**Walk-behind petrol snow blower for large drives**

**Who and why**
- Homeowners and caretakers with long drives and paths, who clear deep or ploughed-up snow alone, often before dawn.
- Middle-priced: cost matters, but so do years of service. 10,000 a year.

**Clearing**
- Clears at least 750 mm per pass in snow 500 mm deep.
- Throws snow at least 10 m. Direction covers at least 180°, and the throw's height angle at least 35°, both set from the handles while working.
- Lowest edge sets to 5 mm or less for paving, and to 15 mm or more for gravel.
- A stone or ice lump must not wreck the machine. The user puts it right outdoors, without tools.

**Driving**
- Several forward speeds, from 0.5 m/s or less to at least 1.2 m/s, and reverse.
- One adult turns it round without heaving, on ice too.
- At most 400 N down on the grips lifts the front over a kerb.

**Controls and safety**
- Wheels and snow-moving parts engage separately. With both running, one hand is free for other controls.
- Letting go stops both; snow-moving parts stop within 5 s. Meets ISO 8437.
- Hand levers need at most 110 N.
- Lights the ground ahead.

**Size and surroundings**
- Passes a 1.05 m gate; at most 160 kg.
- −25 °C, wet snow, road salt and grit.

**Engine (already contracted)**
- 420 cc, 28 N m, 3,600 rpm, about 40 kg; 12 V, 60 W supply.
- Level 25.4 mm shaft with 6.35 mm key, 133 mm above the base.
- Four M10 base holes, 196 × 103 mm; two M8 holes in the shaft face.

**Maker**
- An outdoor-equipment firm with machining, moulding, casting, tube and sheet work, forging, welding, sintering, heat treatment and coating in house or nearby, and the usual suppliers of standard parts.

## Design

**What the brief demands**

- Throwing 10 m needs at least √(10 × 9.81) = 9.9 m/s, before air drag and losses.
- The engine gives 28 N m × 377 rad/s = 10.6 kW. A jam must not put all of that into one stone.
- The machine must grip on ice, yet turn easily.

**1. Gather slowly, throw fast**

A single rotor that gathers and throws would run its whole width at 10 m/s or more, against kerbs and gravel. I split the work. Augers of 356 mm feed snow to the middle, and a four-bladed impeller behind them throws it.

A belt turns the impeller at 3,600 × 35.5/110.5 ≈ 1,160 rpm, with the radii taken at the belt's pitch line. Its blade tips, at 176 mm, run at 21 m/s. The augers turn ten times slower, with a rim speed of 2.2 m/s.

**2. Let one piece of the auger give way**

One long auger per side would stop half the width at every jam. Instead, six segments, three a side, sit 116 mm apart, each on its own shear pin. Two 4 mm necks at about 260 MPa, acting 10.75 mm from the axis, break at 2 × 12.6 × 260 × 10.75 ≈ 70 N m. The freed segment idles on nylon bushings. Its fins rise 109 mm, less than the pitch, so it passes its neighbours. A clip holds the pin, so fingers can change it.

**3. Turn the corner in a small gearbox**

The gearbox stands in the snow's path. A 10:1 bevel pair with 12 teeth of module 3 on the pinion needs a 360 mm wheel, as large as the auger. A two-start worm and a 20-tooth bronze wheel do it at 42.2 mm centres, in a cast case 64 mm wide across its side bosses. A double-row ball bearing takes the worm's thrust. Six segments jamming at once would put 6 × 70/0.031 ≈ 13,500 N on the wheel, some 530 MPa at the root of a single tooth. Bronze won't bear that, so a torque limiter or larger teeth must come first.

**4. Use the belts as clutch and brake**

The auger belt hangs slack until a cable swings an idler into it. On release, a spring swings the arm back and presses a brake pad on the belt, in the large pulley's groove. Two posts and a keeper hold the slack belt in place. The cable's spring gives 300 N at full pull.

**5. Get speeds and reverse from one disc**

A gearbox with eight speeds needs about eight gear pairs and a clutch; a hydrostatic drive costs too much for a middle-priced machine. I slide a 140 mm rubber-rimmed wheel across a spinning disc. Contact at 22 to 67 mm from the centre gives six forward speeds, and past the centre two reverse.

The drive cable tilts the disc onto the rubber. With 230 N in the cable and about 116 N in the return spring, the contact force is (230 × 185 − 116 × 41)/125 ≈ 300 N. The plate pivots 4 mm from the drive belt's plane, so belt pull hardly changes this. At a rubber friction of 0.7, the push at the tyres is 300 × 0.7 × 0.07 × 17.3/0.203 ≈ 1,250 N.

The shift finger would rub on a turning hub, so a ball bearing carries a collar that stands still.

**6. Lock both wheels, but free either**

With a solid axle and the weight on the wheels, turning takes about 1,370 N × 0.5 × 0.262 m = 180 N m, or some 240 N sideways at the grips. An open differential spins one wheel on ice.

Each side therefore has a planetary cluster. A pawl holds its ring gear, and both wheels drive together. A trigger on the grip lifts one pawl, and that wheel runs free. The clusters also give 4:1 of the reduction; an 18:78 spur pair gives the rest.

**7. Aim the snow by motor**

Hand cranks would keep the free hand busy. One 12 V gear motor turns the chute through a toothed ring, and another tilts the deflector by two wires. With the 20 W lamp they draw 20 + 30 + 6 = 56 W of the 60 W available. A joystick controls both, and the turning motor's worm holds the chute.

A chafed lead by the engine could spark and start a fire near the petrol. Slit nylon conduit, 13 mm across, therefore covers the leads there. One branch comes from the alternator, the other from ahead of the engine, and they meet at the left handle.

A clogged chute or impeller tempts a hand inside. A clean-out tool, a 600 mm plastic rod with a flat end, therefore sits in two spring clips on top of the housing. From the mouth to the impeller's blades it is 190 + 229 = 419 mm, which leaves 181 mm of the rod outside for the hand.

**8. Free a hand without losing the stop**

Seen from the front, the left lever drives the wheels, the right one the augers. While the left is held, a sprung latch rises behind a cam on the right lever and holds it down. Letting go of the left lever pushes the latch out, and both open.

**9. Stiffen thin sheet**

The housing is 2 mm sheet with pressed ribs. One more millimetre on the back alone would add about 5 kg. Wear falls on replaceable pieces: a 3 mm scraper with 10 mm of adjustment, and plastic skids that turn over.

A 3 mm folded frame carries the engine, with the axle beneath it so that the front lifts easily. Handles are 25 × 2 mm steel tube, braced to the housing.

**Making 10,000 a year**

- *Pressed:* housing back, sides, impeller cup, fins, chute. Drawing steel; sloping ribs and no undercuts.
- *Stamped and folded:* frame, brackets, levers' cams, scraper. One thickness each.
- *Welded, then powder coated:* housing, auger segments, impeller. Room for the torch.
- *Die cast, then machined:* gear case and drive disc. Draft, and stock on the bearing seats.
- *Sintered:* spur and planetary gears, crankshaft pulleys, bushes. One pressing direction.
- *Cut from bar, then turned, drilled or milled:* shafts and the clean-out tool. The worm is hardened and ground.
- *Moulded:* panel, belt cover, skids, chute ring, bushings. Even walls.
- *Bought:* engine, wheels, belts, rolling bearings, motors, lamp, cables, conduit, spring clips, fasteners.

**Assembly**

1. Weld and coat the housing, segments and impeller.
2. Build the gearbox; add the impeller, segments and pins.
3. Fit the auger clutch's idler arm to the cup, since the impeller will hide its nut. Slide the gearbox unit into the housing from the front, then bolt in the baffle, which would block the impeller.
4. Fit the rear bearing, clutch spring, large pulley, brake pad, chute ring and chute motors.
5. Build engine, transmission, lower handle and wheels on the frame, and screw it to the housing.
6. Add the auger belt, cover, chute, upper handles and controls, then the clean-out tool and its clips. Slip the conduit over the leads; adjust the cables and test.

**Check against the brief**

| Target | Verdict |
|---|---|
| Clears 750 mm | Met: 864 mm |
| Snow 500 mm deep | Mouth met: open to 569 mm; to be tested: whether augers and engine keep up with 0.864 × 0.5 × 0.45 = 0.19 m³/s |
| Throws 10 m | To be tested; 21 m/s at the tips |
| Direction 180°, height angle 35° | Met: 200° and 40° |
| Edge at 5 mm and 15 mm | Met: 3 to 23 mm |
| Survives jams, mended without tools | Pin change met; gear teeth too weak, see 3; to be tested: breaking torque, several segments jamming at once, and an impeller jam, where only the belt can slip |
| Speeds | Met by calculation: 0.45 to 1.36 m/s, and reverse |
| Turns without heaving | To be tested |
| Lifts with 400 N | To be tested; estimate 360 N |
| One hand free, release stops both | Free hand met by the latch; not shown that it lets go under the auger cable's 300 N, or iced: the cam's push must be worked out |
| Stops in 5 s, ISO 8437 | To be tested |
| Levers 110 N | To be tested; estimates 99 N (augers) and 60 N (drive); triggers not yet estimated |
| Lights the ground | Lamp fitted; beam to be tested |
| Gate 1.05 m | Met: 912 mm over the skids |
| 160 kg | Met by calculation: 140 kg |
| −25 °C, salt | To be tested |
| Engine fit and supply | Fit met: shaft, key and holes as contracted; 56 of 60 W when running, motors' starting current to be worked out |
| Middle price | Not costed |
| Years of service | Not shown; life of worm wheel, belts and friction ring to be calculated |

**Trade-offs, not all settled**

- The worm wheel is cut straight across, without a throat. It touches the worm at points until it beds in, and will wear sooner than a throated one.
- The auger lever needs a lined cable sheath, not yet specified in the model; I estimate 117 N without one, which would miss the target.
- Four plastic keepers hold the chute ring, each over less than 7 mm of its flange. Their strength against a knock on the chute is still open.
- Carriage bolts grip thin sheet with necks under 2 mm long, and the pivot screws have narrow seats. Both need a tightening torque that they survive.
- There is no grip heating yet.

The open points above hold up the release, and so does one more check: please don't let the snow blower go on sale before the clean-out tool has been checked against ISO 8437.

design.py (build123d, millimetres) builds the pieces and their assembly, and ends with product, the parts list, where each made piece names the folder of its shop programs. Its other words: bodies: what moves as one, the first standing still; joins: how the copies of a body hold; joints: a tree, each at 0 in the pose drawn; stops: copies that meet at the end of a range; loops: pins that close a linkage; couples: gears, screws, belts and cables; followers: pushed along until they touch; rolls: how it runs on the floor; springs: their two ends; cables: drawn only; order: each copy with the way it comes from, and how far; show: about six seconds of the product at work; along: threaded on before the wire is fixed; bends: pressed aside as the other moves; yearly: how many are made in a year; spec: the ratings, loads, sizes and flows of such a product. Part 1 of 5:

FILE: design.py
from functools import cache
from math import acos, asin, atan2, cos, degrees, hypot, pi, radians, sin, tan

from build123d import *


# Housing. The auger's axis is y = 0
WIDTH, SHEET, PLATE = 864, 2, 3
HALF = WIDTH / 2
FRONT_Y, TOP_Z, LIP = -190, 620, 51
EDGE, SLOPE, SCRAPER_W, SCRAPER_BEVEL = (14, 6), 20, 102, 30  # the scraper's edge, slope, width and bevel
SCRAPER_XS, SCRAPER_BOLT, SCRAPER_WEAR = (-400, -127, 127, 400), 62, 10
BACK_Y, BELLY_R, ROOF_R = 205, 125, 260
ROOF = (BACK_Y - ROOF_R, TOP_Z - 2 * SHEET - ROOF_R)
RIB_X, RIB_W, RIB_DEPTH, RIB_RAMP = 289, 62, 5, 8
SIDE_FLANGE, SKID_H, SKID_T, SKID_WALL, SKID_SLOT, SKID_YS, SKID_BOLT_Z = 15, 72, 22, 4, 21, (-150, 45), 33
CUP_R, CUP_Y, CUP_CORNER = 183, 372, 10
CUP_BACK = CUP_Y + SHEET
NECK, CLEAR_6, CLEAR_8, TAP_6 = 8.5, 6.6, 9, 6  # square, round and tapped holes for M6 and M8
TOOL_D, TOOL_NECK, TOOL_L, TOOL_XS, TOOL_Y, TOOL_Z, TOOL_CLIP_W, TOOL_CLIP_T = 30, 28, 600, (-150, 150), -120, 20, 14, 0.8  # the clean-out tool and its clips

# Augers and impeller
AUGER_Z, AUGER_R, PITCH, FIN_RISE, FIN_T, RIBBON_R, FIN_PHASE = 198, 178, 116, 109, 3, 122, 66  # a fin rises less than the pitch, so that a freed segment passes its neighbours
SPOKE_W, SPOKE_RIB_W, SPOKE_RIB_H, FIN_BEAD = 56, 44, 6, {135: 2, 146: 5, 157: 2}
BORE, SHAFT, TUBE_D, PIN_D, PIN_L = 20, 19.92, 28, 8, 28
HUB_X, HUB_L, HUB_WALL, FIN_X, SHEAR_X, SHEAR_D, SHEAR_NECK, FLANGE_T = 64, 76, 2.5, 56, 25, 6, 4, 1.5
SPACER_D, SPACER_PLAY, SHORT_SPACER_L = 30, 0.5, 30
SPACER_L = PITCH - HUB_L - 2 * (FLANGE_T + SPACER_PLAY)
BEARING_L, BEARING_BOLT = 21, 28
IMPELLER_R, IMPELLER_Y, IMPELLER_TURN, BLADES, BLADE_H, IMPELLER_HUB_Y, IMPELLER_PIN_Y = 178, 352, 38, 4, 122, 292, 365

# Worm gear, 10 to 1, left-handed
WORM_MODULE, WORM_D, STARTS, WHEEL_TEETH, WHEEL_W, WORM_L, CENTRES = 3, 22, 2, 20, 21.6, 48, 42.2
HELIX = degrees(asin(STARTS * WORM_MODULE / WORM_D))
LEAD = pi * WORM_D * tan(radians(HELIX))
WORM_Z = AUGER_Z + CENTRES
BALL_BEARING, NEEDLE_BEARING, WORM_SEAL_W = (12, 32, 16), (28, 35, 20), 4  # 3201 and HK 2820: bore, outside and width
BALL_SEAT, NEEDLE_SEAT = BALL_BEARING[1] - 0.02, NEEDLE_BEARING[1] - 0.04  # N7 and R6, in aluminium
WORM_SHAFT, NOSE_Y, WORM_TIP, WORM_END = 27.98, -42, -57.5, 425
KEY_W, KEY_L, KEY_SUNK, KEYWAY_TOP = 6, 20, 3.5, BORE / 2 + 2.8  # DIN 6885
CASE_R, CASE_TOP, CASE_WALL, CASE_FRONT, CASE_REAR, CASE_SIDE = 40, 68, 4, -74, 64, 32
BOSS_D, BUSH_D, BUSH_L, SEAL_W, SMALL_SEAL_D = 43, 35, 14, 7, 30
CASE_SCREWS = [(x, y) for x in (-21, 21) for y in (-36, 36)]
LID_Z, STAY_BOLT = AUGER_Z + CASE_TOP + PLATE, (160, 409)

# Belts and clutches
FRAME_X, FRAME_Z, FRAME_LOW, FRAME_FRONT, FRAME_TOP_Y, FRAME_REAR = 141, 345, 95, 380, 486, 830
FRAME_OUT = FRAME_X + PLATE
MOUNT_X = FRAME_OUT + 0.3
CRANK_Z, CRANK_D, CRANK_KEY, CRANK_TAP, ENGINE_Y = FRAME_Z + 133, 25.4, 6.35, 9.525, 492  # 1 in shaft, 1/4 in key, 3/8-24 UNF
ENGINE_BOLTS = [(x, ENGINE_Y + 45 + y) for x in (-98, 98) for y in (0, 103)]
FACE_BOLTS = [(x, CRANK_Z - 32.5) for x in (-32.5, 32.5)]  # on the engine's 92 mm bolt circle, SAE J609
AUGER_BELT_Y, DRIVE_BELT_Y, BELT_W, BELT_H, GROOVE = 412, 462, 12.7, 8, 19  # V-belts of 1/2 in section
SMALL_R, LARGE_R, HALF_T, SPIGOT_D, PULLEY_BOLT_R, PULLEY_W, PULLEY_L = 38, 113, 2, 40, 30, 18, 34
PRONG_X, PRONG_Z, POST_R, POST_L, POST_ANGLES = 43, (12, 26), 122, 50, (-125, -55)
ADAPTER_Y, ADAPTER_PIN_Y, REAR_BOLT = 394.2, 416, 36
IDLER_XS, IDLER_Z, IDLER_R, IDLER_W, BELT_BOW = (-44, -50), 397, 25, 26, 43  # the auger belt has 20 mm of slack, which 10 degrees of the arm take up
ARM_X, ARM_Z, ARM_Y, ARM_CABLE_Z, ARM_SPRING_Z, ARM_SWING = -48, 295, CUP_BACK + 16, 210, 177, 10
TENSION_PIVOT, TENSION_R, TENSION_PULL, TENSION_L = (-85, 357), 18, -18, 96  # the drive idler's arm: its pivot and head, and its spring's slope and length
TILT_Y, TILT_T, TILT_PIVOT, TILT_CABLE, TILT_SPRING, TILT_SWING = 446, 4, (466, 115), (-116, 300), (507, 255), 1.3
TILT_STOP, PULLEY_ROOM, GUIDE, GUIDE_R, GUIDE_L = (TILT_Y - 6.5, 285), 68, (789, 301), 12, 16
DISC_Y, DISC_D, DISC_FLOOR, DISC_HUB, CIRCLIP = 480, 170, 10, 29, (33.7, 1.3)
MOUNT_SCREWS = [(412, 150), (412, 305)]
COVER_SCREW, PAN_SCREW, LIP_Z, LIP_SCREW_X, ELBOW_X = (455, 323), (425, FRAME_LOW + 18), FRAME_Z - 17, 60, 100

# Friction drive, gears and planetary steering
RING_R, RING_GAP, RING_X, SPEEDS = 70, 1.5, 22, (67, 58, 49, 40, 31, 22, -22, -31)  # the ring's place on the disc in each gear
HEX, HEX_X, SHAFT_X, GROOVE_X, SHIFT_D, FRICTION_BOLT_R, FRICTION_T = 22, 100, 140, 45, 12, 18, 2
SHIFT_BEARING, SHIFT_JOURNAL, SHIFT_SHOULDERS = (35, 55, 10), 35.01, (41, 50)  # 61907: bore, outside and width; its k5 seat; the shoulders of hub and collar
HUB_CLIP, COLLAR_CLIP, HUB_END, COLLAR_D, COLLAR_NECK, COLLAR_CHEEK = (33, 1.6), (58, 2.15), 54, 88, 64, 5  # grooves to DIN 471 and DIN 472
MODULE, PINION_TEETH, GEAR_TEETH, GEAR_W, GEAR_L, GEAR_PIN, TYRE_R = 2, 18, 78, 14, 27, 19, 203
GEAR_CENTRES = MODULE * (PINION_TEETH + GEAR_TEETH) / 2
TRAIN = degrees(asin((TYRE_R - WORM_Z) / GEAR_CENTRES))
GEAR_X, PILOT_D, PILOT_FLANGE, WHEEL_X, WHEEL_BOLT_X, AXLE_L = 125.8, 28, 5, 262, 180, 300
PLANET_MODULE, SUN_TEETH, PLANET_TEETH, PLANETS, PLANET_X, PLANET_W = 1.5, 24, 24, 3, 94, 10
DOWEL, DOWEL_SHANK, DOWEL_HOLE, PLANET_BUSH = (8, 16), 7.98, 7.94, (10, 8)  # an f7 pin, pressed into a hole reamed to 5/16 in
RING_GEAR_TEETH, ORBIT_R = SUN_TEETH + 2 * PLANET_TEETH, PLANET_MODULE * (SUN_TEETH + PLANET_TEETH) / 2
RING_GEAR_R, RING_LIP, NOTCH_R, NOTCHES, NOTCH_ANGLE = 66, (48, 4), 62.5, 8, 24
CARRIER_X, CARRIER_T, CARRIER_BORE = PLANET_X + PLANET_W + 0.2, 7, 23
PAWL_X, PAWL_T, PAWL_AT, PAWL_L, PAWL_CABLE, PAWL_SPRING, PAWL_SPRING_L, PAWL_SWING = 95, 4, 55, 44, 56, 46, 50, 7.5
PAWL_STUDS, STUD_HOLE, SADDLE_STUD = [(x, 600) for x in (-79, 79)], 8, 16
SHIFT_X, SHIFT_ARM, SHIFT_CRANK, SHIFT_END, SHIFT_DROOP, SHIFT_REAR, BALL_OUT, ROD_END_W = RING_X - GROOVE_X, 100, (-54, 20), 40, 23, 850, 13, 12
SHIFT_Z, SHIFT_LEG, SHIFT_PIN, SADDLE_YS, SADDLE_W = FRAME_Z - PLATE - SHIFT_D / 2 - 0.1, 75, (3, 16), (658, 805), 18

CHUTE_X, CHUTE_Y, DECK_Z, OUTLET_R, OUTLET_LEAN = 133, 285, 555, 70, 5
CHUTE_MODULE, RING_TEETH, MOTOR_TEETH, RING_FLANGE, COLLAR_R, PEG_R, CHUTE_SWING = 2.5, 84, 18, 117, 91, 95, 100
DECK_TOP, KEEPER_R, CHUTE_BOLT_Z = DECK_Z + PLATE, RING_FLANGE + 6.8, 578
MOTOR_XS, MOTOR_SCREWS = (CHUTE_MODULE * (RING_TEETH + MOTOR_TEETH) / 2 + 0.2, -175), [(14, -30), (14, 30)]
MOTOR_SEAT, MOTOR_HUB, GUARD_H, GUARD_BOLTS, DECK_ANCHOR = 7.2, 8, 28.5, [(14, -52), (14, 52)], 55
HINGE_Z, HINGE_R, CHUTE_LEAN, CHUTE_END, CHUTE_MID, CHUTE_TOP, ANCHOR_Z = 924, 122, 17, 50, 82, 70, 862
HINGE_Y, DEFLECTOR_POSE, DEFLECTOR_SWING, LUG_R, NYLON_WASHER = 146, 38, 40, 22, 2
BARREL_R, DRUM_R, DRUM_W, WIRE_HOLE_R, WIRE_HOLE_ANGLE = 27, 34, 17, 30.5, 40  # the two drums are alike, so one takes in what the other pays out
DEFLECTOR_HALF = CHUTE_TOP + SHEET + NYLON_WASHER + 0.2

# Handles and controls
TUBE, TUBE_WALL, BEND_R, RAKE, HANDLE_FOOT = 25, 2, 60, 60, (735, 264)
FOOT_BOLTS, JOINT_BOLTS, PANEL_BOLTS, BRACE_AT = (0, 60), (420, 480), (754, 800), 494  # places up the handle
HANDLE_X, HANDLE_START, HANDLE_FLAT, CROSSBAR, KNEE, GRIP_RISE, SPLAY, GRIP_L = 220, 402, 120, 565, 850, 14, 7, 310
LOWER_X, FOOT_X, FOOT_START, FOOT_FLAT, JOG = HANDLE_X - TUBE_WALL - TUBE / 2, FRAME_OUT + TUBE_WALL, -18, 115, (190, 360)
BRACE_D, BRACE_TOP_X, BRACE_FOOT, BRACE_FLAT, BRACE_END, BRACE_KNEE = 22, 270, (363, 228, 460), 40, 14, 90
LEVER_AT, LEVER_ROLL, LEVER_SWING, TRIGGER_AT, TRIGGER_ROLL, TRIGGER_SWING, GRIP_D = 75, 17, 40, 135, 155, 20, 32
LEVER_H, LEVER_L, LEVER_SIDE, LEVER_W, LEVER_CABLE, TRIGGER_CABLE = 29, 198, 12, 26.5, (-33, 19), (38, 8)
CABLE_LUG_R, TRIGGER_LUG, AUGER_LUG = 32, (110, TRIGGER_ROLL - 32), 725  # where the sheaths end
PANEL_X, PANEL_Z, PANEL_WALL, PANEL_FRONT, PANEL_REAR, WING_Z, GATE_Z, POD_Z = 243, 860, 3, 1058, 1300, 1019, 1036, 1046
NOTCH_YS, WIRE_OFF = (1150, 1166), 4  # where the wings' sides end, below and above, and how far a wire's end fitting holds it off its lever
LAMP_Z, LAMP_W, LAMP_H, JOYSTICK, STICK_Z, STICK_SWING = 931, 78, 66, (-203, 1105), 23, 15
SHIFTER, SHIFTER_ARM, SHIFTER_BEND, SHIFTER_TIP, SHIFTER_LEAN, SHIFTER_LIFT, DETENT_R = Vector(-88, 1215, 900), (-60, 24), 152, 80, 23, 3.5, 116
SHIFTER_TAIL, DETENT_D, KNOB_PIN = 36, 3, 16
QUADRANT_SCREWS = [(SHIFTER.X + 21, SHIFTER.Y + dy) for dy in (-40, 40)]

# The latch by which the drive lever holds the auger lever down
LATCH_AT, LATCH_SEAT, LATCH_SADDLE_X, LATCH_X, LATCH_L, LATCH_H, LATCH_DROP, LATCH_SPRING = 825, 14.5, 165, 193, 96, 20, 5, 36
RELEASE_CAM, LATCH_CAM = [(41, 210, 231), (34, 256, 268)], [(33, 210, 224), (37, 248, 255)]  # two arcs each: radius, start and end, with the lever closed

X, Y, Z, SIDES = Vector(1, 0, 0), Vector(0, 1, 0), Vector(0, 0, 1), (-1, 1)
BASE, ADD, CUT, KEEP = (Align.CENTER, Align.CENTER, Align.MIN), Mode.ADD, Mode.SUBTRACT, Mode.INTERSECT


def around(r, angle, centre=(0, 0)):
    return centre[0] + r * cos(radians(angle)), centre[1] + r * sin(radians(angle))


def on(origin, way, x_dir=None):
    """A place whose z axis points along way."""
    return Location(Plane(origin, x_dir=x_dir, z_dir=way))


def across(x, y, z, side=1, angle=0):
    """A place on an axis that runs across the machine."""
    return on((x, y, z), X * side, (0, *around(1, angle)))


def lengthwise(x, y, z, way=1):
    return on((x, y, z), Y * way, X)


def shape(*points, r=0):
    """A closed outline; r, or a point's third number, rounds the corners."""
    with BuildSketch() as face:
        with BuildLine():
            FilletPolyline(*[p[:2] for p in points], radius=[(*p, r)[2] for p in points], close=True)
        make_face()
    return face.sketch


def oblong(u0, u1, v0, v1, r=0):
    return shape((u0, v0), (u1, v0), (u1, v1), (u0, v1), r=r)


def bent(t, *points, r=None):
    """The section of a sheet whose middle runs through points."""
    with BuildSketch() as section:
        with BuildLine():
            FilletPolyline(*points, radius=(r or t) + t / 2)
        trace(line_width=t)
    return section.sketch


def prism(plane, sketch, start=-1200, end=1200, mode=ADD, taper=0):
    extrude(plane.offset(start) * sketch, end - start, mode=mode, taper=taper)


def turned(*points, r=0, mode=ADD):
    revolve(Plane.XZ * shape(*points, r=r), Axis.Z, mode=mode)


def peg(d, start, end, *places, mode=ADD):
    with Locations(*places or [Pos()]), Locations((0, 0, start)):
        Cylinder(d / 2, end - start, align=BASE, mode=mode)


def holes(d, *places, reach=25):
    peg(d, -reach, reach, *places, mode=CUT)


def square_holes(*places):
    for place in places:
        prism(Plane(place), oblong(-NECK / 2, NECK / 2, -NECK / 2, NECK / 2, 0.8), -8, 8, CUT)


def circle_of(r, count, start=0):
    return [(*around(r, start + 360 * k / count), 0) for k in range(count)]


def teeth(module, count, helix=0, backlash=0.2, addendum=1, dedendum=1.25):
    """An involute gear's outline, with a tooth on the x axis."""
    pitch = module * count / 2 / cos(radians(helix))
    pressure = atan2(tan(radians(20)), cos(radians(helix)))
    base, root, tip = pitch * cos(pressure), pitch - dedendum * module, pitch + addendum * module
    half = lambda r: degrees(pi / 2 / count - backlash / 2 / pitch + tan(pressure) - pressure - tan(a := acos(min(base / r, 1))) + a) * max(base / r, 1)
    rise, fall = [[around(r, s * half(r)) for r in (root, (max(root, base) + tip) / 2, tip)] for s in SIDES]
    with BuildLine() as tooth:
        ThreePointArc(*rise)
        Line(rise[2], fall[2])
        ThreePointArc(*fall[::-1])
        Line(fall[0], around(root, 360 / count - half(root)))
    return Face(Wire([edge.rotate(Axis.Z, 360 * k / count) for k in range(count) for edge in tooth.edges()]))


def hexagon(flats, r=0):
    return shape(*[around(flats / 2 / cos(radians(30)), angle) for angle in range(30, 360, 60)], r=r)


def run(points, d, r, wall=0):
    """Rod or tube along points, bent at the radius r."""
    with BuildLine() as path:
        FilletPolyline(*points, radius=r)
    with BuildSketch(Plane(points[0], z_dir=Vector(points[1]) - Vector(points[0]))) as section:
        Circle(d / 2)
        if wall:
            Circle(d / 2 - wall, mode=CUT)
    sweep(section.sketch, path.wire())


def flat_end(end, toward, d, length):
    """A tube's end pressed shut across x; returns where it is round again."""
    plane = Plane(end, x_dir=X, z_dir=toward - end)
    flat = oblong(-TUBE_WALL, TUBE_WALL, -(w := (pi * (d - TUBE_WALL) / 2 + TUBE_WALL) / 2), w, TUBE_WALL - 0.1)
    prism(plane, flat, 0, length)
    loft([plane.offset(length) * flat, plane.offset(length + 1.2 * d) * Face(Wire.make_circle(d / 2))], ruled=True)
    return end + plane.z_dir * (length + 1.2 * d)


def handed(piece, side, about=Plane.YZ):
    return piece if side > 0 else piece.mirror(about)


def on_scraper(x, s, down=0):
    return on((x, *around(down, SLOPE - 90, around(s, SLOPE, EDGE))), (0, *around(1, SLOPE + 90)), X)


def raked(s, x=0, ahead=0):
    """The point s up the handles' slope."""
    return Vector(x, *around(ahead, RAKE + 90, around(s, RAKE, HANDLE_FOOT)))


def on_grip(side, s, roll=0):
    """A place on a grip: y along it, z up, or rolled outward."""
    way = Vector(side * sin(radians(SPLAY)), cos(radians(SPLAY)), tan(radians(GRIP_RISE))).normalized()
    level = way.cross(Z).normalized()
    return on(raked(KNEE, side * HANDLE_X) + way * s, level.cross(way), level) * Rot(0, side * roll, 0)


UP_HANDLE, AHEAD = raked(1) - raked(0), raked(0, 0, 1) - raked(0)
HEX_AXIS = (DISC_Y + RING_GAP + RING_R, WORM_Z)
AXLE_AXIS = around(GEAR_CENTRES, TRAIN, HEX_AXIS)
UPPER_BALL = SHIFTER + Vector(-PLATE / 2 - BALL_OUT, *SHIFTER_ARM)
SHIFT_CORNER, SHIFT_WAY = Vector(SHIFT_CRANK[0], SHIFT_REAR, SHIFT_CRANK[1]), Vector(0, *around(1, -SHIFT_DROOP))


def lower_ball(ring_x):
    ball = SHIFT_CORNER + SHIFT_WAY * (SHIFT_END + ROD_END_W / 2)
    return Vector(SHIFT_X, 0, SHIFT_Z) + ball.rotate(Axis.Y, degrees(asin((RING_X - ring_x) / SHIFT_ARM)))


def lever_angle(ring_x):
    """How far the shift lever leans forward in a gear."""
    ball, arm = lower_ball(ring_x), hypot(*SHIFTER_ARM)
    rod = (UPPER_BALL - lower_ball(RING_X)).length ** 2 - (UPPER_BALL.X - ball.X) ** 2
    span = hypot(ball.Y - SHIFTER.Y, ball.Z - SHIFTER.Z)
    bearing = atan2(ball.Z - SHIFTER.Z, ball.Y - SHIFTER.Y) + 2 * pi - acos((arm**2 + span**2 - rod) / (2 * arm * span))
    return degrees(bearing - atan2(SHIFTER_ARM[1], SHIFTER_ARM[0]))


# ---- Housing ----

@cache
def wall_face(out, rib=0):
    """What lies ahead of the back wall, seen from the side, to `out` beyond its inner face."""
    edge, y = around(PLATE + out, SLOPE - 90, EDGE), BACK_Y + rib + out
    with BuildSketch() as face:
        with BuildLine():
            FilletPolyline(edge, (y, edge[1] + (y - edge[0]) * tan(radians(SLOPE))), (y, ROOF[1]), radius=BELLY_R + out)
            top = CenterArc((ROOF[0] + rib, ROOF[1]), ROOF_R + out, 0, 90) @ 1
            Polyline(top, (FRONT_Y, top.Y), (FRONT_Y, edge[1]), edge)
        make_face()
    return face.sketch


def back_form(out):
    with BuildPart() as form:
        prism(Plane.YZ, wall_face(out), -HALF - 10, HALF + 10)
        half = RIB_W / 2 + out / 4
        for x in (-RIB_X, RIB_X):
            steps = (-half - RIB_RAMP, 0), (-half, RIB_DEPTH), (half, RIB_DEPTH), (half + RIB_RAMP, 0)
            loft([Plane.YZ.offset(x + dx) * wall_face(out, rib) for dx, rib in steps], ruled=True)
    return form.part


BAFFLE_STUDS = [on((x, *around(ROOF_R, 10, ROOF)), (0, *around(-1, 10)), X) for x in (-112, 112)]
LUG_X, LUG_TAB = BRACE_FOOT[0] - TUBE_WALL - PLATE / 2, (380, 428)
LUG_SLOT = oblong(-PLATE / 2 - 0.4, PLATE / 2 + 0.4, LUG_TAB[0] - 0.4, LUG_TAB[1] + 0.4, 0.3)


def make_housing_back():
    with BuildPart() as back:
        add(back_form(SHEET))
        add(back_form(0), mode=CUT)
        prism(Plane.YZ, shape((58, 0), (300, 0), (300, 700), (ROOF[0] - 22, 700), (ROOF[0] - 22, 400), (58, 400)), -HALF, HALF, KEEP)
        holes(2 * (CUP_R + SHEET) + 0.4, lengthwise(0, BACK_Y, WORM_Z), reach=120)
        holes(CLEAR_8, *[on_scraper(x, SCRAPER_BOLT) for x in SCRAPER_XS])
        holes(5.5, *BAFFLE_STUDS, reach=5)
        for s in SIDES:
            prism(Plane.XZ, Pos(s * LUG_X, 0) * LUG_SLOT, mode=CUT)
    return back.part


def make_baffle():  # held by nuts, so that the impeller can go in first
    with BuildPart() as baffle:
        prism(Plane.YZ, wall_face(0), -HALF, HALF)
        prism(Plane.YZ, wall_face(-SHEET), mode=CUT)
        prism(Plane.XZ, baffle_outline(), -BACK_Y, -150, KEEP)
        holes(5.5, *BAFFLE_STUDS)
    return baffle.part


def baffle_outline():
    with BuildSketch() as outline:
        with Locations((0, WORM_Z)):
            Circle(CUP_R + 26)
        with Locations((0, 167)):
            Circle(229, mode=CUT)
        add(oblong(-HALF, HALF, 0, 335), mode=CUT)
        fillet(outline.vertices().group_by(Axis.Y)[0], 6)
    return outline.sketch


TOOL_CLIPS = [Pos(x, TOOL_Y, TOP_Z) for x in TOOL_XS]

def make_housing_top():
    y, z = FRONT_Y + SHEET / 2, TOP_Z - SHEET / 2
    with BuildPart() as top:
        prism(Plane.YZ, bent(SHEET, (y, TOP_Z - LIP), (y, z), (ROOF[0], z), r=6), -HALF - 4, HALF + 4)
        holes(CLEAR_6, *TOOL_CLIPS)
    return top.part


def side_form(out):
    """What lies outboard of the right side plate, `out` from its inner face."""
    with BuildPart() as form:
        prism(Plane.XY, shape((HALF + out, FRONT_Y + out, 6 - out), (HALF + 40, FRONT_Y + out), (HALF + 40, 240), (HALF + out, 240)), -20, TOP_Z + 20)
        for y, z, length in ((-95, 505, 150), (-45, 455, 290), (25, 415, 330), (95, 330, 200)):  # pressed ribs
            with BuildSketch(Plane.YZ.offset(HALF + out)):
                with Locations((y, z)):
                    SlotOverall(length + out / 2, 34 + out / 2, rotation=50)
            extrude(amount=4, taper=60, mode=CUT)
    return form.part


SKID_HOLES = [across(HALF, y, SKID_BOLT_Z) for y in SKID_YS]

END_HOLES = [across(HALF, 0, AUGER_Z + dz) for dz in (-BEARING_BOLT, BEARING_BOLT)]


@cache
def make_side_plate(side=1):
    if side < 0:
        return handed(make_side_plate(), side)
    low, high, y = SKID_H + 2, TOP_Z - LIP - 10, FRONT_Y + 8
    with BuildPart() as plate:
        add(side_form(0))
        add(side_form(SHEET), mode=CUT)
        prism(Plane.YZ, wall_face(SHEET), mode=KEEP)
        prism(Plane.YZ, shape((y, 22, 6), (240, 0), (240, TOP_Z), (y, TOP_Z, 12), (y, high), (FRONT_Y - 5, high), (FRONT_Y - 5, low), (y, low)), HALF - 1, HALF + SIDE_FLANGE, KEEP)
        square_holes(*SKID_HOLES)
        holes(CLEAR_6, *END_HOLES)
    return plate.part


DRAIN_D, DRAIN_Z = 12, WORM_Z - CUP_R + 9
OUTLET = Pos(CHUTE_X, CHUTE_Y, DECK_Z) * Rot(0, OUTLET_LEAN, 0)
OUTLET_HOLES = [(d, Pos(0, CHUTE_Y + dy, WORM_Z) * Rot(0, angle, 0) * Pos(0, 0, CUP_R - 3.9)) for d, angle, dy in ((88, 44, -26), (88, 44, 26), (104, 57, 0), (120, 34.5, 0))]
POSTS = [lengthwise(x, CUP_BACK, z) for x, z in (around(POST_R, a, (0, WORM_Z)) for a in POST_ANGLES)]


def cup_form(out):
    with BuildPart() as form:
        peg(2 * (CUP_R + out), -260, out, lengthwise(0, CUP_Y, WORM_Z))
        fillet(form.edges().sort_by(Axis.Y)[-1], CUP_CORNER + out)
    return form.part


def make_impeller_cup():
    with BuildPart() as cup:
        add(cup_form(SHEET))
        add(cup_form(0), mode=CUT)
        prism(Plane.YZ, wall_face(0.3), mode=CUT)
        for d, place in OUTLET_HOLES:  # four cam punches open the drum under the outlet, out to its outer wall
            holes(d, place)
        holes(TUBE_D + 6, lengthwise(0, CUP_Y, WORM_Z))
        holes(CLEAR_6, lengthwise(ARM_X, CUP_Y, ARM_Z), *POSTS)
        holes(DRAIN_D, lengthwise(0, CUP_Y, DRAIN_Z), reach=12)
        square_holes(*[lengthwise(0, CUP_Y, WORM_Z + dz) for dz in (-REAR_BOLT, REAR_BOLT)])
    return cup.part


def make_outlet():  # rolled, with a welded seam
    with BuildPart() as room:
        peg(2 * OUTLET_R, -DECK_Z + WORM_Z, 40, OUTLET * Rot(0, 0, 180))
        peg(2 * (CUP_R + SHEET) + 1, -200, 200, lengthwise(0, CHUTE_Y, WORM_Z), mode=CUT)
        split(bisect_by=Plane.XY.offset(DECK_Z - 0.2), keep=Keep.BOTTOM)
    with BuildPart() as outlet:
        thicken(room.faces().filter_by(GeomType.CYLINDER).sort_by(SortBy.AREA)[-1], SHEET)
    return outlet.part


KEEPERS = [Pos(CHUTE_X, CHUTE_Y, DECK_TOP) * Pos(p) for p in circle_of(KEEPER_R, 4, 60)]
MOTORS = [Pos(CHUTE_X + x, CHUTE_Y, DECK_Z) * Rot(0, 0, 180 * (x < 0)) for x in MOTOR_XS]
ANCHOR_BOLT = on(MOTORS[1].position + Y * DECK_ANCHOR, -Z, X)


def make_chute_deck():
    with BuildPart() as deck:
        with BuildSketch(Plane((CHUTE_X, CHUTE_Y, DECK_Z))):
            add(shape((-225, -48), (-100, -122), (122, -122), (178, -48), (178, 48), (105, 125), (-35, 118), (-85, 85), (-225, 85), r=20))
            Circle(OUTLET_R, mode=CUT)
            SlotArc(Edge.make_circle(PEG_R, start_angle=-90 - CHUTE_SWING, end_angle=CHUTE_SWING - 90), 6.6, mode=CUT)  # stops the chute
        extrude(amount=PLATE)
        holes(12, *MOTORS)
        holes(CLEAR_6, *KEEPERS, *[m * Pos(p) for m in MOTORS for p in MOTOR_SCREWS], *[MOTORS[0] * Pos(p) for p in GUARD_BOLTS])
        square_holes(ANCHOR_BOLT)
    return deck.part


def make_stay_lug():
    with BuildPart() as lug:
        prism(Plane.YZ, shape((145, 394, 8), (174, 394, 8), (174, 453, 4), (215, 453), (215, 482), (145, 482)), 0, PLATE)
        prism(Plane.YZ, wall_face(-0.08), mode=KEEP)
        holes(CLEAR_8, across(0, *STAY_BOLT))
    return lug.part


def make_brace_lug():  # its tab is welded in a slot of the back
    with BuildPart() as lug:
        prism(Plane.YZ, shape((185, 372), (225, 372, 5), (250, 478, 12), (208, 478, 12), (208, 436, 5), (185, 436)), -PLATE / 2, PLATE / 2)
        prism(Plane.YZ, wall_face(SHEET + 0.2) - oblong(0, 300, *LUG_TAB) + wall_face(-PLATE), mode=CUT)
        holes(CLEAR_8, across(0, *BRACE_FOOT[1:]))
    return lug.part


def make_mount_plate():
    with BuildPart() as plate:
        y, low = MOUNT_SCREWS[0]
        prism(Plane.YZ, shape((CUP_BACK, WORM_Z - 82), (CUP_BACK + 8, WORM_Z - 82, 4), (y - 14, low - 15, 8), (y + 16, low - 15, 10), (y + 16, WORM_Z + 82, 10), (CUP_BACK, WORM_Z + 82)), 0, PLATE)
        holes(CLEAR_8, *[across(0, *p) for p in MOUNT_SCREWS])
        holes(CLEAR_6, across(0, ARM_Y, ARM_CABLE_Z), across(0, ARM_Y, ARM_SPRING_Z))
    return plate.part


def make_scraper():
    """Slides forward in its slots as it wears."""
    with BuildPart() as scraper:
        prism(Plane.YZ, shape((0, 0), (SCRAPER_W, 0), (SCRAPER_W, PLATE), (PLATE / tan(radians(SCRAPER_BEVEL)), PLATE)), 1 - HALF, HALF - 1)
        for x in SCRAPER_XS:
            prism(Plane.XY, Pos(x, SCRAPER_BOLT) * oblong(-NECK / 2, NECK / 2, -NECK / 2, NECK / 2 + SCRAPER_WEAR, 0.8), mode=CUT)
    return scraper.part


def skid_outline(inset):
    y0, y1, h = FRONT_Y + inset, sum(SKID_YS) - FRONT_Y - inset, SKID_H / 2 - inset
    return shape((y0, 14 - h), (y0 + 26, -h), (y1 - 26, -h), (y1, 14 - h), (y1, h - 14), (y1 - 26, h), (y0 + 26, h), (y0, h - 14), r=14 - inset)


def make_skid():
    """Turns over when worn; its slots lift the scraper by up to 20 mm."""
    with BuildPart() as skid:
        extrude(skid_outline(0), SKID_T, taper=1)
        prism(Plane.XY.offset(SKID_T).reverse(), skid_outline(SKID_WALL), 0, SKID_T - SKID_WALL, CUT, 1)
        for y in (-110, -52, 5):
            prism(Plane.XY, oblong(y - 1.5, y + 1.5, 2 - SKID_H / 2, SKID_H / 2 - 2), 1, SKID_T - 2, taper=1)
        for y in SKID_YS:
            prism(Plane.XY, oblong(y - 4.4, y + 4.4, -SKID_SLOT, SKID_SLOT, 1), -1, SKID_WALL + 1, CUT, -1)
    return skid.part


def make_tool_clip():
    """Grips the clean-out tool; its bolt's head lies in the trough below."""
    r, half = TOOL_NECK / 2, TOOL_CLIP_W / 2
    with BuildPart() as clip:
        for out, mode in ((TOOL_CLIP_T, ADD), (0, CUT)):
            peg(2 * (r + out), -half, half, across(0, 0, TOOL_Z), mode=mode)
            prism(Plane.YZ, oblong(-7.5 - out, 7.5 + out, TOOL_CLIP_T - out, TOOL_Z), -half, half, mode)
        prism(Plane.YZ, oblong(-30, 30, TOOL_Z + r * sin(radians(15)), 60), -half - 1, half + 1, CUT)
        holes(CLEAR_6)
    return clip.part


def make_cleanout_tool():
    """Its end is milled to a blade; its grooves keep it from sliding out of the clips."""
    end, groove = TOOL_L / 2, TOOL_CLIP_W / 2 + 0.5
    with BuildPart() as tool:
        peg(TOOL_D, -end, end)
        for x in TOOL_XS:
            turn_down(TOOL_NECK, x - groove, x + groove)
        for s in SIDES:
            prism(Plane.YZ, shape((s * 4, end + 1), (s * 16, end + 1), (s * 16, end - 90)), -20, 20, CUT)
    return tool.part


# ---- Augers, gearbox and impeller ----

def fin_height(r, angle):
    """A right-handed spiral, with a bead round its ribbon and a rib along its spoke."""
    aside = min(abs(r * sin(radians(angle))) / SPOKE_RIB_W, 0.5)
    rib = SPOKE_RIB_H * cos(pi * aside) ** 2 * max(min((135 - r) / 45, 1), 0)
    return FIN_RISE * angle / 180 * min(r / 115, 1) + FIN_BEAD.get(r, 0) + rib


def flight(low, high):
    """What lies between two heights above the spiral."""
    sections, radii = [], (6, 22, 40, 60, 80, 100, 122, *FIN_BEAD, 170, 190)
    for angle in [7.5 * k for k in range(-14, 15)]:
        slope = lambda r: (fin_height(r, angle + 0.5) - fin_height(r, angle - 0.5)) / radians(r)
        with BuildSketch(Plane.XZ.rotated((0, 0, angle))) as section:
            with BuildLine():
                under, over = [Spline([(r, fin_height(r, angle) + z * hypot(1, slope(r))) for r in radii]) for z in (low, high)]
                Line(under @ 0, over @ 0)
                Line(under @ 1, over @ 1)
            make_face()
        sections.append(section.sketch)
    return loft(sections, mode=Mode.PRIVATE)


def fin_outline():
    with BuildSketch() as outline:
        Circle(AUGER_R)
        with Locations((-20, 0)):
            Circle(RIBBON_R + 2, mode=CUT)
        Rectangle(2 * RIBBON_R, SPOKE_W)
        add(oblong(1.5, 200, -200, 200), mode=KEEP)
        fillet([v for v in outline.vertices() if 80 < v.X < RIBBON_R], 36)
        fillet([v for v in outline.vertices() if v.X < 2 and abs(v.Y) > 100], 8)
        Circle(TUBE_D / 2 + 0.1, mode=CUT)
        with PolarLocations(AUGER_R, 8, -77, 154, endpoint=True):  # serrations
            Rectangle(9, 18, mode=CUT)
    return outline.sketch


@cache
def make_fin(side=1):
    if side < 0:
        return handed(make_fin(), side, Plane.XY)
    spiral = flight(-FIN_T / 2, FIN_T / 2)
    with BuildPart() as fin:
        add(spiral)
        prism(Plane.XY, fin_outline(), -PITCH, PITCH, KEEP)
    return fin.part


def make_tube(d, bore, length, hole=0, at=()):
    """Hubs, collars, spacers, plain shafts and rings."""
    with BuildPart() as tube:
        peg(d, 0, length)
        if bore:
            peg(bore, 0, length, mode=CUT)
        if hole:
            holes(hole, *[on((0, 0, z), X) for z in at])
    return tube.part


def make_auger_hub():
    return make_tube(TUBE_D, TUBE_D - 2 * HUB_WALL, HUB_L, SHEAR_D + 0.2, [SHEAR_X])


def make_spacer(length):
    return make_tube(SPACER_D, BORE + 1, length)


def make_hub_bushing():
    r = TUBE_D / 2 - HUB_WALL - 0.17
    with BuildPart() as bushing:
        turned((10.1, -FLANGE_T), (14.5, -FLANGE_T), (14.5, 0), (r, 0), (r - 0.13, 14), (10.23, 14))
    return bushing.part


SHEAR_XS = [s * (HUB_X + SHEAR_X + PITCH * k) for s in SIDES for k in range(3)]
KEY_SEATS = [Plane((0, 0, 0), X, Z * s).offset(BORE / 2 - KEY_SUNK) for s in SIDES]


def make_auger_shaft():
    with BuildPart() as shaft:
        peg(SHAFT, 2 - HALF, HALF - 2, across(0, 0, 0))
        holes(SHEAR_D + 0.2, *[(x, 0, 0) for x in SHEAR_XS])
        with BuildSketch(*KEY_SEATS):  # for two parallel keys DIN 6885 B
            SlotCenterToCenter(KEY_L, KEY_W)
        extrude(amount=KEY_W, mode=CUT)
    return shaft.part


SHEAR_L, SHEAR_HOLE, SHEAR_GROOVES = 40, 32, (TUBE_D / 2 - BORE / 2 - 1.5, TUBE_D / 2 + BORE / 2)
SHEAR_BLANK = shape((0, -SHEAR_L), (SHEAR_D / 2 - 0.6, -SHEAR_L), (SHEAR_D / 2, 1 - SHEAR_L), (SHEAR_D / 2, 0), (5.5, 0, 0.4), (5.5, 2.8, 1.2), (0, 2.8))


def make_shear_pin():
    with BuildPart() as pin:
        revolve(Plane.XZ * SHEAR_BLANK, Axis.Z)
        for z in SHEAR_GROOVES:  # it breaks here, at about 70 Nm
            turned((SHEAR_NECK / 2, -z), (SHEAR_D, -z), (SHEAR_D, -z - 1.5), (SHEAR_NECK / 2, -z - 1.5), mode=CUT)
        holes(2.2, on((0, 0, -SHEAR_HOLE), X))
    return pin.part


def bearing_flange():
    with BuildSketch() as flange:
        add(shape((-BEARING_BOLT - 9, -7), (0, -24), (BEARING_BOLT + 9, -7), (BEARING_BOLT + 9, 7), (0, 24), (-BEARING_BOLT - 9, 7), r=7))
        with Locations((-BEARING_BOLT, 0), (BEARING_BOLT, 0)):
            Circle(CLEAR_6 / 2, mode=CUT)
    return flange.sketch


def make_auger_bearing():
    with BuildPart() as bearing:
        extrude(bearing_flange(), 4, taper=1)
        turned((0, 1), (14.4, 1), (14, BEARING_L), (0, BEARING_L))
        turned((0, 0), (10.3, 0), (10.1, BEARING_L), (0, BEARING_L), mode=CUT)
    return bearing.part


def case_profile(inset):
    r = CASE_R - inset
    return shape((-r - 3.5, CASE_TOP + 1), (-r - 2, -r, r - 8), (r + 2, -r, r - 8), (r + 3.5, CASE_TOP + 1))


def case_taper(inset):
    return shape((inset - 19, -CASE_R - 1), (19 - inset, -CASE_R - 1), (28 - inset, CASE_TOP), (inset - 28, CASE_TOP))


def case_room():
    with BuildPart() as room:
        prism(Plane.YZ, case_profile(CASE_WALL + 0.5), -30, 30)
        prism(Plane.XZ, case_taper(CASE_WALL), mode=KEEP)
        with Locations(*[(x, y, -CASE_R) for x, y in CASE_SCREWS]):
            Cone(7.4, 5.4, CASE_R + CASE_TOP, align=BASE, mode=CUT)
    return room.part


CASE_MOUTHS = [across(s * CASE_SIDE, 0, 0, -s) for s in SIDES] + [lengthwise(0, CASE_FRONT, CENTRES), on((0, CASE_REAR, CENTRES), -Y, Z)]
CASE_DEPTHS = 20, 20, NOSE_Y - CASE_FRONT + 6, CASE_REAR - CASE_R + 6
NOSE_BORES = (BUSH_D, SEAL_W), (BALL_SEAT, NOSE_Y - CASE_FRONT)  # the ball bearing's shoulder takes the worm's thrust
SIDE_BORES = (BUSH_D, 2 * CASE_SIDE - SEAL_W), (SMALL_SEAL_D, 2 * CASE_SIDE)  # from the left; the right bush's shoulder takes the wheel's thrust


def core_pin(d, depth):
    """The cast lead of a hole."""
    return Solid.make_cone(d / 2, d / 2 - depth / 40, depth)


def case_cores():
    side, _, front, rear = CASE_DEPTHS
    nose = Part() + [core_pin(26, front), *[core_pin(d - 0.6, depth - 0.3) for d, depth in NOSE_BORES]]
    return [mouth * pin for mouth, pin in zip(CASE_MOUTHS, (*[core_pin(d - 0.6, side) for d, _ in SIDE_BORES], nose, core_pin(BUSH_D - 0.6, rear)))]


def make_gear_case(machined=True):
    with BuildPart() as case:
        extrude(Plane.YZ * case_profile(0), 30, both=True, taper=1.5)
        prism(Plane.XZ, case_taper(0), mode=KEEP)
        fillet([e for e in case.edges() if abs(e.center().X) > 15 and e.center().Z < CASE_TOP - 1], 5)
        for mouth, depth in zip(CASE_MOUTHS, CASE_DEPTHS):
            with Locations(mouth):
                Cone(BOSS_D / 2, BOSS_D / 2 + depth / 30, depth, align=BASE)
        add([case_room(), *case_cores()], mode=CUT)
        for x, y in CASE_SCREWS:  # the screws' posts are cored from the side and from above
            prism(Plane((x, y, 0), Z, X * x), oblong(-18, CASE_TOP - 21, -2, 2, 1.5), -1.5, 10, CUT, -3)
            add(on((x, y, CASE_TOP), -Z) * core_pin(4.8, 16), mode=CUT)
        if machined:
            for d, depth in SIDE_BORES:
                peg(d, 0, depth, CASE_MOUTHS[0], mode=CUT)
            peg(NEEDLE_SEAT, 0, CASE_REAR, CASE_MOUTHS[3], mode=CUT)
            for d, depth in NOSE_BORES:
                peg(d, 0, depth, CASE_MOUTHS[2], mode=CUT)
            peg(TAP_6, CASE_TOP - 17, CASE_TOP, *CASE_SCREWS, mode=CUT)
    return case.part


def make_gear_cover():  # laid on sealant, over 60 g of grease
    with BuildPart() as cover:
        extrude(oblong(-30, 30, -CASE_R - 4, CASE_R + 4, 6), PLATE)
        holes(CLEAR_6 - 0.2, *CASE_SCREWS)
    return cover.part


def make_bush():
    return make_tube(BUSH_D + 0.08, BORE, BUSH_L)


RUN_OUT, WORM_NECK, NOSE_TAP, SEAT_D, WORM_HOLES = 10, WORM_D - 2.5 * WORM_MODULE - 0.2, 16, 19.98, (IMPELLER_PIN_Y, ADAPTER_PIN_Y)


def worm_gap(r):
    """Half the width of the worm's groove at the radius r."""
    return LEAD / STARTS / 4 + 0.1 + (r - WORM_D / 2) * tan(radians(20))


def make_worm_shaft():
    r, root, neck, nose, end = WORM_SHAFT / 2, WORM_D / 2 - 1.25 * WORM_MODULE, WORM_NECK / 2, BALL_BEARING[0] / 2, WORM_L / 2
    groove = Plane.XZ * shape(*[(radius, s * worm_gap(radius)) for radius, s in ((root, -1), (r + 0.5, -1), (r + 0.5, 1), (root, 1))])
    turn = sweep(groove, Helix(LEAD, LEAD, WORM_D / 2, lefthand=True), is_frenet=True)
    with BuildPart() as shaft:
        peg(WORM_SHAFT, -end, end)
        for k in range(-4, 3):
            add(Pos(0, 0, k * LEAD / STARTS) * turn, mode=CUT)
        turned((0, WORM_TIP), (nose - 0.5, WORM_TIP), (nose, WORM_TIP + 0.5), (nose, NOSE_Y), (neck, NOSE_Y), (neck, end + RUN_OUT, 1.5), (r, end + RUN_OUT),
               (r, IMPELLER_HUB_Y), (SEAT_D / 2, IMPELLER_HUB_Y), (SEAT_D / 2, WORM_END - 0.5), (SEAT_D / 2 - 0.5, WORM_END), (0, WORM_END))
        peg(TAP_6, WORM_TIP, WORM_TIP + NOSE_TAP + 2.5, mode=CUT)
        holes(PIN_D, *[on((0, 0, z), X) for z in WORM_HOLES])
    return shaft.part


def make_worm_wheel():  # hobbed straight across, without a throat
    twist = -degrees(WHEEL_W * sin(radians(HELIX)) / (WORM_MODULE * WHEEL_TEETH / 2))
    section = Pos(0, 0, -WHEEL_W / 2) * Rot(0, 0, -twist / 2) * teeth(WORM_MODULE, WHEEL_TEETH, HELIX).face()
    with BuildPart() as wheel:
        add(Solid.extrude_linear_with_rotation(section, (0, 0, 0), Z * WHEEL_W, twist))
        holes(BORE)
        prism(Plane.XY, oblong(-KEYWAY_TOP, KEYWAY_TOP, -KEY_W / 2, KEY_W / 2), -20, 20, CUT)
    return wheel.part


def make_stay():
    front, rear, (y, z) = CASE_SCREWS[0][1] - 11, CASE_SCREWS[1][1] + 11, STAY_BOLT
    with BuildPart() as stay:
        prism(Plane.XZ, bent(PLATE, (-30, LID_Z + PLATE / 2), (-PLATE / 2, LID_Z + PLATE / 2), (-PLATE / 2, z + 30)), -200, 200)
        prism(Plane.YZ, shape((front, LID_Z - 1), (rear, LID_Z - 1), (rear, LID_Z + 22, 10), (y + 20, z - 4, 10), (y + 2, z + 20, 10), (front, LID_Z + 22, 10)), mode=KEEP)
        holes(CLEAR_6 - 0.2, *[(*p, LID_Z) for p in CASE_SCREWS[:2]])
        holes(CLEAR_8, across(0, y, z))
    return stay.part


def impeller_form(out):
    """What lies behind the impeller's plate, with two ring ribs."""
    ribs = [p for r0, r1 in ((44, 60), (98, 116)) for p in ((r0 - 4 - out / 4, out), (r0 - out / 4, out - 2.5), (r1 + out / 4, out - 2.5), (r1 + 4 + out / 4, out))]
    with BuildPart() as form:
        turned((0, -30), (0, out), *ribs, (IMPELLER_R + 12, out), (IMPELLER_R + 12, -30))
    return form.part


def impeller_outline():
    with BuildSketch() as outline:
        Circle(IMPELLER_R)
        Rectangle(300, 300, rotation=45, mode=KEEP)
    return outline.sketch


IMPELLER_WINDOW_D, IMPELLER_WINDOWS = 24, circle_of(78, 2, -45)


def make_impeller_plate():
    with BuildPart() as plate:
        add(impeller_form(0))
        add(impeller_form(-PLATE), mode=CUT)
        prism(Plane.XY, impeller_outline(), mode=KEEP)
        holes(TUBE_D + 0.2)
        holes(IMPELLER_WINDOW_D, *IMPELLER_WINDOWS)
    return plate.part


def make_impeller_blade():
    knee, hub, tip = BLADE_H - 26, TUBE_D / 2, IMPELLER_R - 2
    with BuildPart() as blade:
        prism(Plane.YZ, bent(PLATE, (0, 0), (0, knee), around(36, 45, (0, knee))), hub, tip)
        prism(Plane.XZ, shape((0, -1), (0, 55), (hub + 8, 55, 5), (95, knee - 12, 5), (95, 200), (200, 200), (200, -1)), mode=KEEP)
    return blade.part

def make_impeller_hub():
    return make_tube(TUBE_D, BORE, CUP_BACK - IMPELLER_HUB_Y, PIN_D, [IMPELLER_PIN_Y - IMPELLER_HUB_Y])


# ---- Belts, frame and transmission ----

def flank(r, top):
    """Half the width of a belt groove at the radius r."""
    return BELT_W / 2 - (top - r) * tan(radians(GROOVE))


def pulley_form(out):
    knee, rim = LARGE_R - BELT_W / 2 / tan(radians(GROOVE)) - out * tan(radians(GROOVE / 2)), LARGE_R + 8
    with BuildPart() as form:
        turned((0, -20), (0, out), (knee, out, 8 - out), (rim, out + (rim - knee) * tan(radians(GROOVE))), (rim, -20))
    return form.part


PULLEY_BOLTS = circle_of(PULLEY_BOLT_R, 4, 45)


def make_pulley_half():
    """Two are spot-welded back to back, at twelve places 5 mm inside the groove."""
    with BuildPart() as half:
        add(pulley_form(HALF_T))
        add(pulley_form(0), mode=CUT)
        peg(2 * LARGE_R + 4, -5, 20, mode=KEEP)
        holes(SPIGOT_D + 0.2)
        holes(CLEAR_6, *PULLEY_BOLTS)
    return half.part


ADAPTER_WEB = AUGER_BELT_Y - HALF_T - ADAPTER_Y


def make_pulley_adapter(drilled=True):
    with BuildPart() as adapter:
        peg(31, 0, ADAPTER_WEB)
        peg(74, ADAPTER_WEB - 8, ADAPTER_WEB)
        peg(SPIGOT_D, ADAPTER_WEB, WORM_END - ADAPTER_Y)
        holes(BORE, reach=60)
        if drilled:
            holes(TAP_6, *PULLEY_BOLTS)
            holes(PIN_D, on((0, 0, ADAPTER_PIN_Y - ADAPTER_Y), X))
    return adapter.part


PULLEY_GROOVE = [(r, PULLEY_W / 2 + s * flank(r, SMALL_R)) for r, s in ((SMALL_R, -1), (SMALL_R - 12, -1), (SMALL_R - 12, 1), (SMALL_R, 1))]

def make_crank_pulley(grooved=True):
    with BuildPart() as pulley:
        peg(2 * SMALL_R, 0, PULLEY_W)
        peg(44, 0, PULLEY_L)
        holes(CRANK_D + 0.05, reach=60)  # on a 1 in crankshaft with a 1/4 in key
        prism(Plane.XY, oblong(0, CRANK_D / 2 + 3.2, -CRANK_KEY / 2 - 0.03, CRANK_KEY / 2 + 0.03, 0.3), -1, 60, CUT)
        if grooved:
            turned(*PULLEY_GROOVE, mode=CUT)
    return pulley.part


BRAKE_X, PAD = -LARGE_R - 0.05, (8, 11, 26)  # the pad presses the belt into its groove
ARM_SPRING = [Vector(x, ARM_Y, ARM_SPRING_Z) for x in (ARM_X + 25, MOUNT_X)]  # from the arm to a hole in the mount plate
ARM_CABLE = Vector(ARM_X - 25, ARM_Y, ARM_CABLE_Z)


def make_idler_arm():
    """Carries the idler above its pivot; below it the brake, and the ears for cable and spring."""
    y, joggle = CUP_BACK + 0.3 + PLATE / 2, AUGER_BELT_Y - IDLER_W / 2 - PLATE / 2
    legs = (BRAKE_X - PAD[0] - PLATE / 2, AUGER_BELT_Y + 8, WORM_Z, 14), (ARM_CABLE.X + PLATE / 2, ARM_Y + 8, ARM_CABLE_Z, 9), (ARM_SPRING[0].X - PLATE / 2, ARM_Y + 8, ARM_SPRING_Z, 9)
    with BuildPart() as arm:
        prism(Plane.YZ, bent(PLATE, (y, ARM_SPRING_Z - 12), (y, ARM_Z + 30), (joggle, ARM_Z + 30), (joggle, IDLER_Z + 15)), ARM_X - 15, ARM_X + 15)
        prism(Plane.XZ, oblong(ARM_X - 15, ARM_X + 15, ARM_SPRING_Z - 12, IDLER_Z + 15, 8), mode=KEEP)
        for x, end, z, half in legs:
            prism(Plane.XY, bent(PLATE, (ARM_X, y), (x, y), (x, end)), z - half, z + half)
        holes(8.2, lengthwise(ARM_X, y, ARM_Z), lengthwise(IDLER_XS[0], joggle, IDLER_Z), reach=5)
        holes(4, across(*ARM_CABLE), across(*ARM_SPRING[0]), reach=5)
    return arm.part


def make_belt_keeper(drilled=True):
    """Its prongs hold the strands in, so that the slack auger belt lifts off the crank pulley."""
    x, y, tip, rear, (low, high) = PRONG_X + PLATE / 2, ENGINE_Y - PLATE / 2, AUGER_BELT_Y - 8, DRIVE_BELT_Y + 12, PRONG_Z
    with BuildPart() as keeper:
        prism(Plane.XY, bent(PLATE, (-x, tip), (-x, y), (x, y), (x, tip)), CRANK_Z - 44, CRANK_Z + high)
        prism(Plane.YZ, Pos(0, CRANK_Z) * shape((500, -44), (rear, -44, 5), (rear, low, 5), (tip, low, 4), (tip, high, 4), (500, high)), mode=KEEP)
        prism(Plane.XZ, Pos(0, CRANK_Z) * oblong(-32, 32, -32, 80, 31), mode=CUT)
        if drilled:
            holes(CLEAR_8, *SCREWS["Belt keeper"][2], reach=5)
    return keeper.part


TENSION_Y = DRIVE_BELT_Y + IDLER_W / 2
BRACKET_Y = TENSION_Y + 1.5 * PLATE + 0.3


def on_pull(s, aside=0):
    """A point s along the tension spring's line from the drive idler's axis."""
    return around(aside, TENSION_PULL + 90, around(s, TENSION_PULL, (IDLER_XS[1], IDLER_Z)))


def make_tension_arm():
    with BuildPart() as arm:
        with BuildSketch(Plane.XZ.offset(-TENSION_Y)):
            SlotArc(Edge.make_line(TENSION_PIVOT, on_pull(0)), 22)
            with Locations(on_pull(0)):
                Circle(TENSION_R)
        extrude(amount=-PLATE)
        for d, (x, z) in ((8.2, TENSION_PIVOT), (8.2, on_pull(0)), (3, on_pull(TENSION_R - 6.5))):
            holes(d, lengthwise(x, TENSION_Y, z))
    return arm.part


def make_idler_bracket():
    """One ear carries the tension arm, the other holds its spring; the drive pulley tilts in between them."""
    (x, top), z, end = TENSION_PIVOT, FRAME_Z - 1.5 * PLATE, TENSION_R + TENSION_L
    foot, tip, right = on_pull(end, -9), on_pull(end, 9), PULLEY_ROOM + 18
    with BuildPart() as bracket:
        prism(Plane.YZ, bent(PLATE, (BRACKET_Y + 28, z), (BRACKET_Y, z), (BRACKET_Y, IDLER_Z)), x - 14, right)
        prism(Plane.XZ, shape((x - 14, 0), (x - 14, top + 13, 8), (-PULLEY_ROOM, top + 13, 8), (-PULLEY_ROOM, FRAME_Z), (PULLEY_ROOM, FRAME_Z), (PULLEY_ROOM, foot[1] - 4, 2),
                              (*foot, 2), (*tip, 2), (right, tip[1], 6), (right, 0)), mode=KEEP)
        prism(Plane.XY, oblong(-PULLEY_ROOM, PULLEY_ROOM, 0, FRAME_TOP_Y, PLATE / 2), 0, FRAME_Z, CUT)
        for d, (px, pz) in ((CLEAR_6, TENSION_PIVOT), (3, on_pull(end + 6))):
            holes(d, lengthwise(px, BRACKET_Y, pz), reach=5)
    return bracket.part


def cover_body(inset):
    with BuildPart() as body:
        rows = (FRAME_Z, -FRAME_OUT - 2.7, FRAME_OUT + 2.7), (FRAME_Z + 85, -138, 112), (CRANK_Z + 54, -52, 52)
        loft([Pos(0, 0, z - inset * (k == 2)) * oblong(x0 + inset * (1 + k / 8), x1 - inset * (1 + k / 8), CUP_BACK + 1 + inset + (z - FRAME_Z) / 50, ENGINE_Y - 1.5 - inset - (z - FRAME_Z) / 50, 9 - inset)
              for k, (z, x0, x1) in enumerate(rows)], ruled=True)
    return body.part


COVER_WALL = 2.5
COVER_NOTCH = shape((-104, FRAME_Z - 1), (125, FRAME_Z - 1), (51, CRANK_Z - 8, 10), (50, CRANK_Z + 32, 6), (-50, CRANK_Z + 32, 6), (-100, IDLER_Z + 20, 25))


def make_belt_cover(drilled=True):
    y, z = COVER_SCREW
    with BuildPart() as cover:
        add(cover_body(0))
        add(cover_body(COVER_WALL), mode=CUT)
        prism(Plane.XZ, COVER_NOTCH, -ENGINE_Y, 20 - ENGINE_Y, CUT)
        for s in SIDES:
            extrude(Pos(s * (FRAME_OUT + 1.45), y, FRAME_Z) * oblong(-1.25, 1.25, -9, 9), -(FRAME_Z - z + 9), taper=0.6)
        if drilled:
            holes(CLEAR_6, *[across(s * FRAME_OUT, y, z) for s in SIDES], reach=5)
    return cover.part


BEARINGS = [across(s * FRAME_OUT, *axis, s, angle) for s in SIDES for axis, angle in ((HEX_AXIS, -45), (AXLE_AXIS, 0))]
BEARING_SCREWS = [b * Pos(dx, 0, PILOT_FLANGE) for b in BEARINGS for dx in (-BEARING_BOLT, BEARING_BOLT)]
LIP_SCREWS, SPRING_X = [lengthwise(s * LIP_SCREW_X, FRAME_REAR, LIP_Z) for s in SIDES], TILT_T + 7.3 - FRAME_X
